Process engineers and operators in cleanrooms move single 150 mm silicon wafers by hand between benches, chucks and hot plates. They need hand-held wafer tweezers with serrated handles that take a wafer by its edge, hold it level and open when released. The tool is held like a pencil. It must slide under a wafer lying flat, and leave as little of the front face touched as it can.

The wafers follow SEMI M1: 0.675 mm thick, 28 g, with a rounded rim and one 57.5 mm flat. The jaws meet hot wafers, deionised water, isopropanol and acetone. Nothing may flake, shed or trap residue, and the tool is washed ultrasonically.

We expect to sell 5,000 a year. We are a maker of precision hand tools with a press shop, machining, moulding, grinding, welding, polishing and a wash line. Outside firms supply strip, wire, castings, springs, heat treatment, etching and coatings.

| Target or limit | Value |
|---|---|
| Works cost, with tooling share | 15 euros at most |
| Storage pocket, tool at rest | 145 × 25 × 15 mm |
| Mass | 25 g at most |
| Jaw opening at rest | 5 mm at least |
| Finger force to close empty jaws | 3 N at most |
| Finger force to hold a wafer level | 20 N at most |
| Hard pinch without lasting bend | 70 N |
| Reach onto the front face, from the rim | 7 mm at most |
| Reach under the back face, from the rim | 10 mm at most |
| Fingers to nearest point of the wafer | 35 mm at least |
| Finger room under the middle of the grip, jaw flat on a bench | 18 mm at least |
| Jaw temperature | 350 °C |

# The design

**A light wafer with a long overhang**

The wafer weighs only 0.27 N, but its centre lies 75 mm from the rim and I may support no more than 10 mm of its back. Held level, it tips over the front edge of whatever carries it, so the upper jaw has to hold the rim down. That force sizes the tool.

I take a lower paddle 8.7 mm long and an upper lip bearing about 4 to 6 mm in from the rim. A chamfer on the paddle's nose ends its flat 8.4 mm from the rim, so the centre of the wafer is 66.6 mm beyond the edge it tips over. A tipping wafer lifts against the rear of the lip, about 4 mm behind that edge. The lip must press with 0.27 × 66.6 / 4.0 = 4.5 N. The other load cases are closing the empty jaws, and a 70 N pinch by a careless hand.

**Two sprung arms, no pivot**

Pivoted pliers with a return spring would give any jaw force I like. They also bring a rubbing joint that sheds particles and a pocket that holds solvent, and they add pieces to a 15 euro tool. A single strip folded at the heel has no joint, but it puts two different jaws on one long blank, which is awkward to bend and grind. I choose two separate arms, joined at the heel and normally open. Each can be finished flat and open before joining.

**Steel all through**

Plastic jaws would be kind to the wafer, but PEEK melts below 350 °C. Titanium would do the work, but its strip costs several times as much, and the tool does not need it. Both arms are stainless steel 316L, quarter-hard and stress relieved, with a yield of at least 500 MPa. It needs no coating, withstands deionised water, isopropanol, acetone and ultrasonic washing, and its low carbon suits welding.

**Where the arm bends**

An arm of one thickness would be cheapest. At 1.25 mm throughout, the pair weighs about 27 g and takes about 9 N to close. Thinner strip closes more easily but passes on no more of the fingers' force. With the fingers 49.5 mm and the lip 117 mm from the root, a uniform arm delivers only 0.23 N at the jaw per newton at the grip, whatever its thickness. The wafer's 4.5 N then needs 19.6 N before the force to close is added, which uses up the 20 N. Moving the grip forward would help, but it brings the fingers toward the heat.

So the arm has zones. The heel and a 16 mm leaf are 0.6 mm thick, the grip and shank 1.25 mm, and the head and jaw 0.5 mm, with smooth ramps between. Per millimetre of width, the grip is nine times as stiff as the leaf.

- **Closing:** each jaw travels about 3.5 mm, a turn of 0.032 rad in the leaf. If only the leaf bent, this would take 0.032 × 193,000 × 0.176 / (16 × 41.5) = 1.6 N. The ramp bends too, so I estimate 1.3 N. Root stress is 1.3 × 49.5 / 0.62 = about 100 MPa.
- **Holding:** moments about the middle of the leaf give 4.5 × 108 / 41.5 = 12 N, plus the closing force. Bending in the rest of the arm brings my estimate to 15 N.

**An opening that fits the pocket**

Each leaf curves outward by 5° over its 16 mm. If the arms ran on at that angle, the tool would stand about 21 mm high. Two short bends of 2° each, one near each end of the grip, turn them back. The jaws then stand 6.7 mm apart and the tool is 13.2 mm high.

The root curve also protects the leaves. In a hard pinch they roll flat against each other, and a leaf straightened from a 183 mm radius carries 193,000 × 0.6 / (2 × 183) = 316 MPa.

**Jaws that nest**

Plain flat jaws would let the wafer slide in to any depth. Each jaw is therefore a Z. The lower one steps down 2.3 mm to the paddle, and its wall stops the rim. The upper one drops 4 mm to a lip 2.3 mm long, and passes in front of the step. When the lip lands there is still about 3 mm between the grips, so further squeezing becomes clamping force.

The paddle rises toward its tip at 18°. Lying flat on a bench, it holds the middle of the grip about 22.5 mm up.

The lip is tilted 16°. With the arms swung closed it is about 6° off the paddle and lands on its toe, rounded to 0.15 mm. Further squeezing bows the arms and should roll it flat near 15 N. If it stayed on the toe, the lever would shrink to 2.7 mm and the wafer would need 6.7 N. The grips would then take 1.3 + 13.7 × 6.7 / 4.5 = about 22 N, over the 20 N allowed, and the lip's tilt would have to change.

Both jaws are 20 mm wide to steady the wafer sideways, with room in the pocket. The paddle's nose is an arc of 34 mm radius. Its underside is ground at 3° to 0.2 mm at the nose, and a 20° chamfer on top leaves an edge of about 0.1 mm at the middle. With a level wafer the lower head sees its highest stress just behind the jaw: 4.8 N × 18 mm / 0.53 mm³ = about 160 MPa.

**A grip for gloved fingers**

Each outer face has 39 straight grooves at 1 mm pitch, 0.5 mm wide and 0.2 mm deep. All of them lie on the thick zone, clear of the highly stressed leaf. The long edges are bevelled, 0.5 by 0.35 mm at the grip. The grip is about 11.5 mm wide and the neck 6.8 mm.

**One blank for both arms**

Ten thousand arms a year justify a blanking die, and one outline serves both arms, which spares a second die. The steps are:

1. Blank from 1.25 mm strip, with holed ears for location.
2. Mill the heel, leaf and head thin. Taper rolls would be quicker but need more volume to pay. All metal comes off the outer face, so the inner face stays one flat reference.
3. Trim off the ears, cut the upper arm's rounded end straight and finish the outline.
4. Bend in a die with a jaw insert for each arm. The inside radius at the jaws is 0.5 mm, one thickness. The root must be overbent to about 16° to spring back to 5°, an estimate to be proved on the first strip.
5. Coin the grooves and bevels.
6. Grind the lower arm's nose.
7. Polish.

Nothing is bought but strip.

**Joining and setting**

Screws or rivets would add pieces and crevices. Two 3 mm spot welds sit 5 mm apart across the middle of the 10 mm heel, 3.5 mm clear of the leaf.

The lower arm goes into a jig that nests the heel and the sides of the jaw, grooves down. The upper arm is laid on from above. The welds are made in turn and dressed flush. The opening is then set to a gauge, and the jaws are levelled on a wafer-thick shim under a 15 N pinch. After one full pinch the opening is gauged again. Passivating and washing come last.

**Check against the brief**

| Target | Verdict |
|---|---|
| Works cost | Not costed; served by the shared blank, 316L and no bought pieces, but strip, work and tooling share must be added up before release |
| Pocket | Met: 130 × 20 × 13.2 mm |
| Mass | Met: about 20 g |
| Opening | Met: 6.7 mm |
| Force to close | To be tested; estimate 1.3 N |
| Force to hold level | To be tested; estimate 15 N with the lip flat, about 22 N if it stays on its toe |
| 70 N pinch | To be tested; leaf limited to 316 MPa against 500 MPa yield, but overbending leaves stress that adds to this and has yet to be worked out |
| Front reach | Met: about 6 mm |
| Back reach | Met: 8.7 mm |
| Fingers to wafer | Met: 43 mm from the front groove |
| Finger room | Met: about 22.5 mm |
| 350 °C | Met: bare 316L throughout, whose quarter-hard yield stays well above the head's 160 MPa at that heat |
| Nothing flakes or sheds | No coating to flake; shedding where the leaves touch needs a particle count |
| Nothing traps residue | Missed: narrow crevice at the heel |

**What I accept, and what must be settled before release**

- 15 N is a firm pinch for a 28 g wafer. It is the price of touching so little of it.
- In a carrier at 4.76 mm pitch, the gap between wafers is 4.1 mm and the upper jaw needs at least 4.5 mm. The slot in front of the wafer must be empty.
- Springback follows the strip's yield, which may reach 600 MPa. Harder lots come out with less opening and are set by hand.
- Prising a jaw outward with 3 N gives 3 × 117 / 0.62 = about 570 MPa at the root and can bend the arm for good.
- On a slippery bench the wafer may need a backstop. Sliding under a flat wafer therefore stays open: it must be tried on a bench, chuck and hot plate, and if the wafer runs ahead, the nose must be made thinner or the buyer asked to allow a backstop.
- The heel joint is a narrow crevice and must be rinsed and blown dry, though the brief lets nothing trap residue. In front of it the leaves part so slowly that 4 mm on they are still only 4² / 183 = 0.09 mm apart. A seam weld round the sides and end of the heel would leave this front open, and one across the front would soften the root, which carries 316 MPa in a hard pinch. Before release a heel must be worked out that has no gap to hold residue and still limits the stress in the leaves, or the buyer must agree to the crevice. The model still has the heel with this gap.

design.py (build123d, millimetres) builds the pieces and their assembly, and ends with product, the parts list, where each made piece names the folder of its shop programs. Its other words: bodies: what moves as one, the first standing still; joins: how the copies of a body hold; after: joints that move first; stops: copies that meet at the end of a range; order: each copy with the way it comes from, and how far; show: about six seconds of the product at work; stands: false if it is held, hung or bolted down; limbs: a latch, tab or flap that bends as part of its piece; carries: the load of its use; yearly: how many are made in a year; spec: the ratings, loads, sizes and flows of such a product.

FILE: design.py
"""Wafer tweezers for 150 mm wafers: two sprung stainless arms, spot welded at the heel."""
from itertools import pairwise
from math import cos, radians, sin

from build123d import *

# An arm's origin is the front of the welded heel, on the inner face; the jaw lies toward -x, the outer face toward +z.
# Zones and bends are placed along the flat arm.
LENGTH = 130
HEEL_LENGTH = 10
TIP_X = HEEL_LENGTH - LENGTH

# Thickness of each zone, and the ramps between the zones
GRIP_T = 1.25
LEAF_T = 0.6
JAW_T = 0.5
HEAD_X, SHANK_X = -106, -89
GRIP_X, LEAF_X = -29, -16

# In a hard pinch the leaves roll onto each other along the first bend, which limits their stress.
BOW = [(0, -LEAF_X, 5), (-26, 3, -2), (-76, 3, -2)]

# Jaws: each is a Z whose wall stands square to its gripping face.
# The lip lands toe first, and lies flat on the wafer when the arms sag under the holding pinch.
JAW_WIDTH = 20
BEND_R, CORNER_R = 0.5, 0.3
DROP_X, DROP, LIP_LENGTH, LIP_TILT = -113.7, 4, 2.3, 16
STEP_X, STEP, PADDLE_LENGTH, PADDLE_TILT = -111, 2.3, 8.7, 18
TOE_R = 0.15  # polished round
NOSE_R = 34
NOSE_T, NOSE_ANGLE = 0.2, 3  # the paddle is ground from below to a wedge that slips under the wafer
EDGE_T, EDGE_ANGLE = 0.1, 20  # a chamfer on top leads the wafer's rim up; the edge is polished round

# One side in plan, from the jaw's shoulder to the heel: x, y and radius of each corner
SHOULDER = (-108, JAW_WIDTH / 2, CORNER_R)
FLARE = (-104.5, 4.6, 12)
NECK = (-92, 3.1, 70)
SWELL = (-50, 6.1, 200)
WAIST = (-19, 4.5, 200)
HEEL = (HEEL_LENGTH, 5.6, 5.3)
SIDE = [SHOULDER, FLARE, NECK, SWELL, WAIST, HEEL]

# Serrations and edge bevels
GROOVES, GROOVE_X, GROOVE_PITCH = 39, -68.5, 1
GROOVE_WIDTH, GROOVE_DEPTH = 0.5, 0.2
BEVEL_WIDTH, BEVEL_DEPTH = 0.5, 0.35
BEVEL_STATIONS = range(HEAD_X, HEEL_LENGTH, 5)

# Squeezed, each leaf bends along its length until the lip meets the paddle; taken as a swing about one point
FLEX_X = -12
CLOSE_ANGLE = 1.94

# 1.3 N on the grips close the jaws, 15 N hold a wafer level, and at about 23 N the grips meet.
# In any pinch the leaves bear 320 MPa at most, and the soft metal beside the welds 100.
MATERIAL = "stainless steel 316L"
YIELD, MODULUS = 500, 193000
TEMPER = f"quarter-hard, stress relieved, yield {YIELD} to {YIELD + 100} MPa"


def bow(x, above=0, bends=BOW):
    """Where the bends take the point (x, z) of the flat arm that lies so far above its inner face."""
    point = Vector(x, above)
    for start, length, angle in reversed(bends):
        run = min(max(start - x, 0), length)
        centre = Vector(start, length / radians(angle))
        point = centre + (point + Vector(run, 0) - centre).rotate(Axis.Z, -angle * run / length)
    return point


def thickness(x):
    """Each ramp between two zones is an S of two equal curves."""
    t = LEAF_T
    for start, end, change in ((LEAF_X, GRIP_X, GRIP_T - LEAF_T), (SHANK_X, HEAD_X, JAW_T - GRIP_T)):
        u = min(max((x - start) / (end - start), 0), 1)
        t += change * (2 * u ** 2 if u < 0.5 else 1 - 2 * (1 - u) ** 2)
    return t


def jaw_line(x, wall, length, tilt, way, bends=BOW, over=0):
    """Knee, foot and tip of a jaw's middle line; its wall runs outward (way 1) or inward (way -1), and is bent `over` too far."""
    turn = way * tilt - sum(bent[2] - free[2] for bent, free in zip(bends, BOW))
    knee = bow(x, JAW_T / 2, bends)
    foot = knee + Vector(0, way * wall).rotate(Axis.Z, turn - way * over)
    return knee, foot, foot + Vector(-length - JAW_T / 2, 0).rotate(Axis.Z, turn)


LIP = (DROP_X, DROP, LIP_LENGTH, LIP_TILT, -1)
PADDLE = (STEP_X, STEP, PADDLE_LENGTH, PADDLE_TILT, 1)
UPPER_JAW, LOWER_JAW = jaw_line(*LIP), jaw_line(*PADDLE)


def plan(tip=TIP_X):
    """The outline of both arms, seen from above, with the round nose at `tip`."""
    side = [(tip + NOSE_R - (NOSE_R ** 2 - (JAW_WIDTH / 2) ** 2) ** 0.5, JAW_WIDTH / 2, CORNER_R), *SIDE]
    corners = [(x, -y, r) for x, y, r in side] + side[::-1]
    with BuildSketch() as outline:
        with BuildLine():
            sides = Polyline([(x, y) for x, y, _ in corners])
            ThreePointArc(sides @ 1, (tip, 0), sides @ 0)
        make_face()
        for x, y, radius in corners:
            fillet(outline.vertices().sort_by_distance((x, y, 0))[0], radius)
    return outline.sketch


def vee(u, z, flare):
    """Corners of a notch whose root is at (u, z); each flank leans out by `flare` per millimetre of height."""
    return [(u, z), (u + flare, z + 1), (u - flare, z + 1)]


def bent_strip(jaw, bends=BOW, trim=0):
    """An arm without its outline: tapered, bowed and bent, with `trim` to spare at each end."""
    knee, foot, tip = jaw
    ramps = (LEAF_X, (LEAF_X + GRIP_X) / 2, GRIP_X, SHANK_X, (SHANK_X + HEAD_X) / 2, HEAD_X)
    stations = sorted({HEEL_LENGTH + trim, *ramps, *(x for start, length, _ in bends for x in (start, start - length))})
    with BuildPart() as strip:
        with BuildSketch(Plane.XZ):
            with BuildLine():  # heel, leaf, grip and shank
                for a, b in pairwise(stations):
                    for outer in (0, 1):
                        start, middle, end = (bow(x, outer * thickness(x), bends) for x in (a, (a + b) / 2, b))
                        if middle == (start + end) / 2:
                            Line(start, end)
                        else:
                            ThreePointArc(start, middle, end)
                for x in (stations[0], stations[-1]):
                    Line(bow(x, 0, bends), bow(x, thickness(x), bends))
            make_face()
            with BuildLine():  # head and jaw
                FilletPolyline(bow(HEAD_X, JAW_T / 2, bends), knee, foot, tip + (tip - foot).normalized() * trim,
                               radius=BEND_R + JAW_T / 2)
            trace(line_width=JAW_T)
        extrude(amount=JAW_WIDTH, both=True)
    return strip.part


def coined_strip(jaw, trim=0):
    """The bent strip with its serrations and edge bevels."""
    edge, bent = plan().wire(), bent_strip(jaw, trim=trim)
    with BuildPart() as strip:
        add(bent)
        with BuildSketch(Plane.XZ):  # serrations
            for k in range(GROOVES):
                groove = vee(GROOVE_X + k * GROOVE_PITCH, GRIP_T - GROOVE_DEPTH, GROOVE_WIDTH / 2 / GROOVE_DEPTH)
                Polygon([bow(x, z) for x, z in groove], align=None)
        extrude(amount=JAW_WIDTH, both=True, mode=Mode.SUBTRACT)

        for side in (1, -1):  # edge bevels, which narrow with the leaf and run out on the head's ramp and the heel's round
            for x in BEVEL_STATIONS:
                y = edge.intersect(Plane.YZ.offset(min(x, HEEL_LENGTH / 2))).vertices().sort_by(Axis.Y)[-1].Y
                land = thickness(max(x, SHANK_X)) * (1 - BEVEL_DEPTH / GRIP_T)
                root = bow(x, land - BEVEL_DEPTH / 2)
                with BuildSketch(Plane.YZ.offset(root.X)):
                    Polygon(vee(side * (y + BEVEL_WIDTH / 2), root.Y, BEVEL_WIDTH / BEVEL_DEPTH), align=None)
            loft(mode=Mode.SUBTRACT)
    return strip.part


def make_upper_arm():
    """Its lip holds the front face of the wafer, 4 to 6 in from the rim."""
    with BuildPart() as arm:
        add(coined_strip(UPPER_JAW))
        extrude(plan(), amount=JAW_WIDTH, both=True, mode=Mode.INTERSECT)
        fillet(arm.edges().filter_by(Axis.Y).sort_by(Axis.X)[:2], TOE_R)
    return arm.part


def nose_plane(angle=0):
    """Through the lower edge of the nose, at `angle` to the paddle; x points to the step and z outward."""
    tip = LOWER_JAW[-1] + Vector(0, NOSE_T - JAW_T / 2).rotate(Axis.Z, PADDLE_TILT)
    return Plane(Location((tip.X, 0, tip.Y), (0, -PADDLE_TILT - angle, 0)))


def make_lower_arm():
    """Paddle and step take the back and rim of a SEMI M1 wafer, 150 x 0.675."""
    nose = nose_plane()
    with BuildPart() as arm:
        add(coined_strip(LOWER_JAW, trim=1))
        extrude(plan(), amount=JAW_WIDTH, both=True, mode=Mode.INTERSECT)
        with BuildSketch(nose_plane(NOSE_ANGLE)):  # wedge
            Circle(JAW_WIDTH)
        extrude(amount=JAW_T, mode=Mode.SUBTRACT)
        with BuildSketch(nose * Pos(Z=-EDGE_T) * Rot(90, 0, -EDGE_ANGLE)):  # chamfer round the nose
            Rectangle(2, 1, align=(Align.CENTER, Align.MAX))
        revolve(axis=Axis(nose.from_local_coords((NOSE_R, 0)), nose.z_dir), mode=Mode.SUBTRACT)
    return arm.part


# The bend under the paddle touches the floor
SEAM_Z = LOWER_JAW[1].Y + BEND_R + JAW_T - (BEND_R + JAW_T / 2) * (cos(radians(PADDLE_TILT)) + sin(radians(PADDLE_TILT)))

if __name__ == "__main__":
    assembly = Compound(children=[
        Location((0, 0, SEAM_Z), (180, 0, 0)) * make_lower_arm(),  # Lower arm-1
        Location((0, 0, SEAM_Z)) * make_upper_arm(),  # Upper arm-1
    ])

FLEX_Z = bow(FLEX_X, LEAF_T / 2).Y
LEAF = {"box": [[TIP_X - 1, -JAW_WIDTH, -1], [FLEX_X, JAW_WIDTH, SEAM_Z + 1]], "range": [0, CLOSE_ANGLE]}


def gripping_face(jaw, tilt, way):
    """Middle and normal of a jaw's gripping face in the assembly."""
    normal = Vector(0, -1).rotate(Axis.Z, way * tilt)
    middle = (jaw[1] + jaw[2] + normal * JAW_T) / 2
    return [middle.X, 0, SEAM_Z - way * middle.Y], [normal.X, 0, -way * normal.Y]


STEEL = {"material": MATERIAL, "temper": TEMPER, "finish": "stainless steel"}

product = {
    "name": "Wafer tweezers, 130 mm, serrated handles",
    "yearly": 5000,
    "pieces": {"Upper arm": {"folder": "upper_arm", **STEEL}, "Lower arm": {"folder": "lower_arm", **STEEL}},
    "bodies": {"tweezers": ["Lower arm-1", "Upper arm-1"]},
    # A jig nests the heels and the sides of both jaws. Two 3 mm spot welds, made in turn and dressed flush,
    # stand 5 apart across the middle of the heel, where their heat stays clear of the leaves
    "joins": [["Upper arm-1", "Lower arm-1", "weld"]],
    "limbs": [{"name": "lower leaf", "of": "Lower arm-1", "at": [FLEX_X, 0, SEAM_Z - FLEX_Z], "axis": [0, 1, 0], **LEAF},
              {"name": "upper leaf", "of": "Upper arm-1", "at": [FLEX_X, 0, SEAM_Z + FLEX_Z], "axis": [0, -1, 0], **LEAF,
               "after": {"lower leaf": CLOSE_ANGLE}}],  # both leaves bend at once
    "stops": [{"joint": "upper leaf", "at": CLOSE_ANGLE, "between": ["upper leaf", "lower leaf"]}],
    "order": [{"put": ["Lower arm-1"]}, {"put": ["Upper arm-1"], "from": [0, 0, 1], "travel": 20}],
    "show": [{"move": {"upper leaf": CLOSE_ANGLE, "lower leaf": CLOSE_ANGLE}, "seconds": 1.5},
             {"move": {"upper leaf": 0, "lower leaf": 0}, "seconds": 1.5}] * 2,
    "stands": False,  # a hand tool, held like a pencil
    "carries": [{"on": ["Lower arm-1"], "newtons": 0.3}],
    "spec": {"size": [LENGTH, JAW_WIDTH, 13.2], "grams": 20, "wafer": 150, "range_c": [15, 350],  # temperature at the jaws
             "loads": [{"joint": leaf, "newtons": 70} for leaf in ("lower leaf", "upper leaf")],  # a full pinch on the serrations
             "wetted": ["Lower arm-1", "Upper arm-1"], "meets": ["DI water", "isopropanol", "acetone"],
             # Paddle and lip take only the edge of a wafer; the faces are listed under the wafer's own name
             "mates": [["Lower arm-1", "wafer 150", *gripping_face(LOWER_JAW, PADDLE_TILT, 1)],
                       ["Upper arm-1", "wafer 150", *gripping_face(UPPER_JAW, LIP_TILT, -1)]]},
}
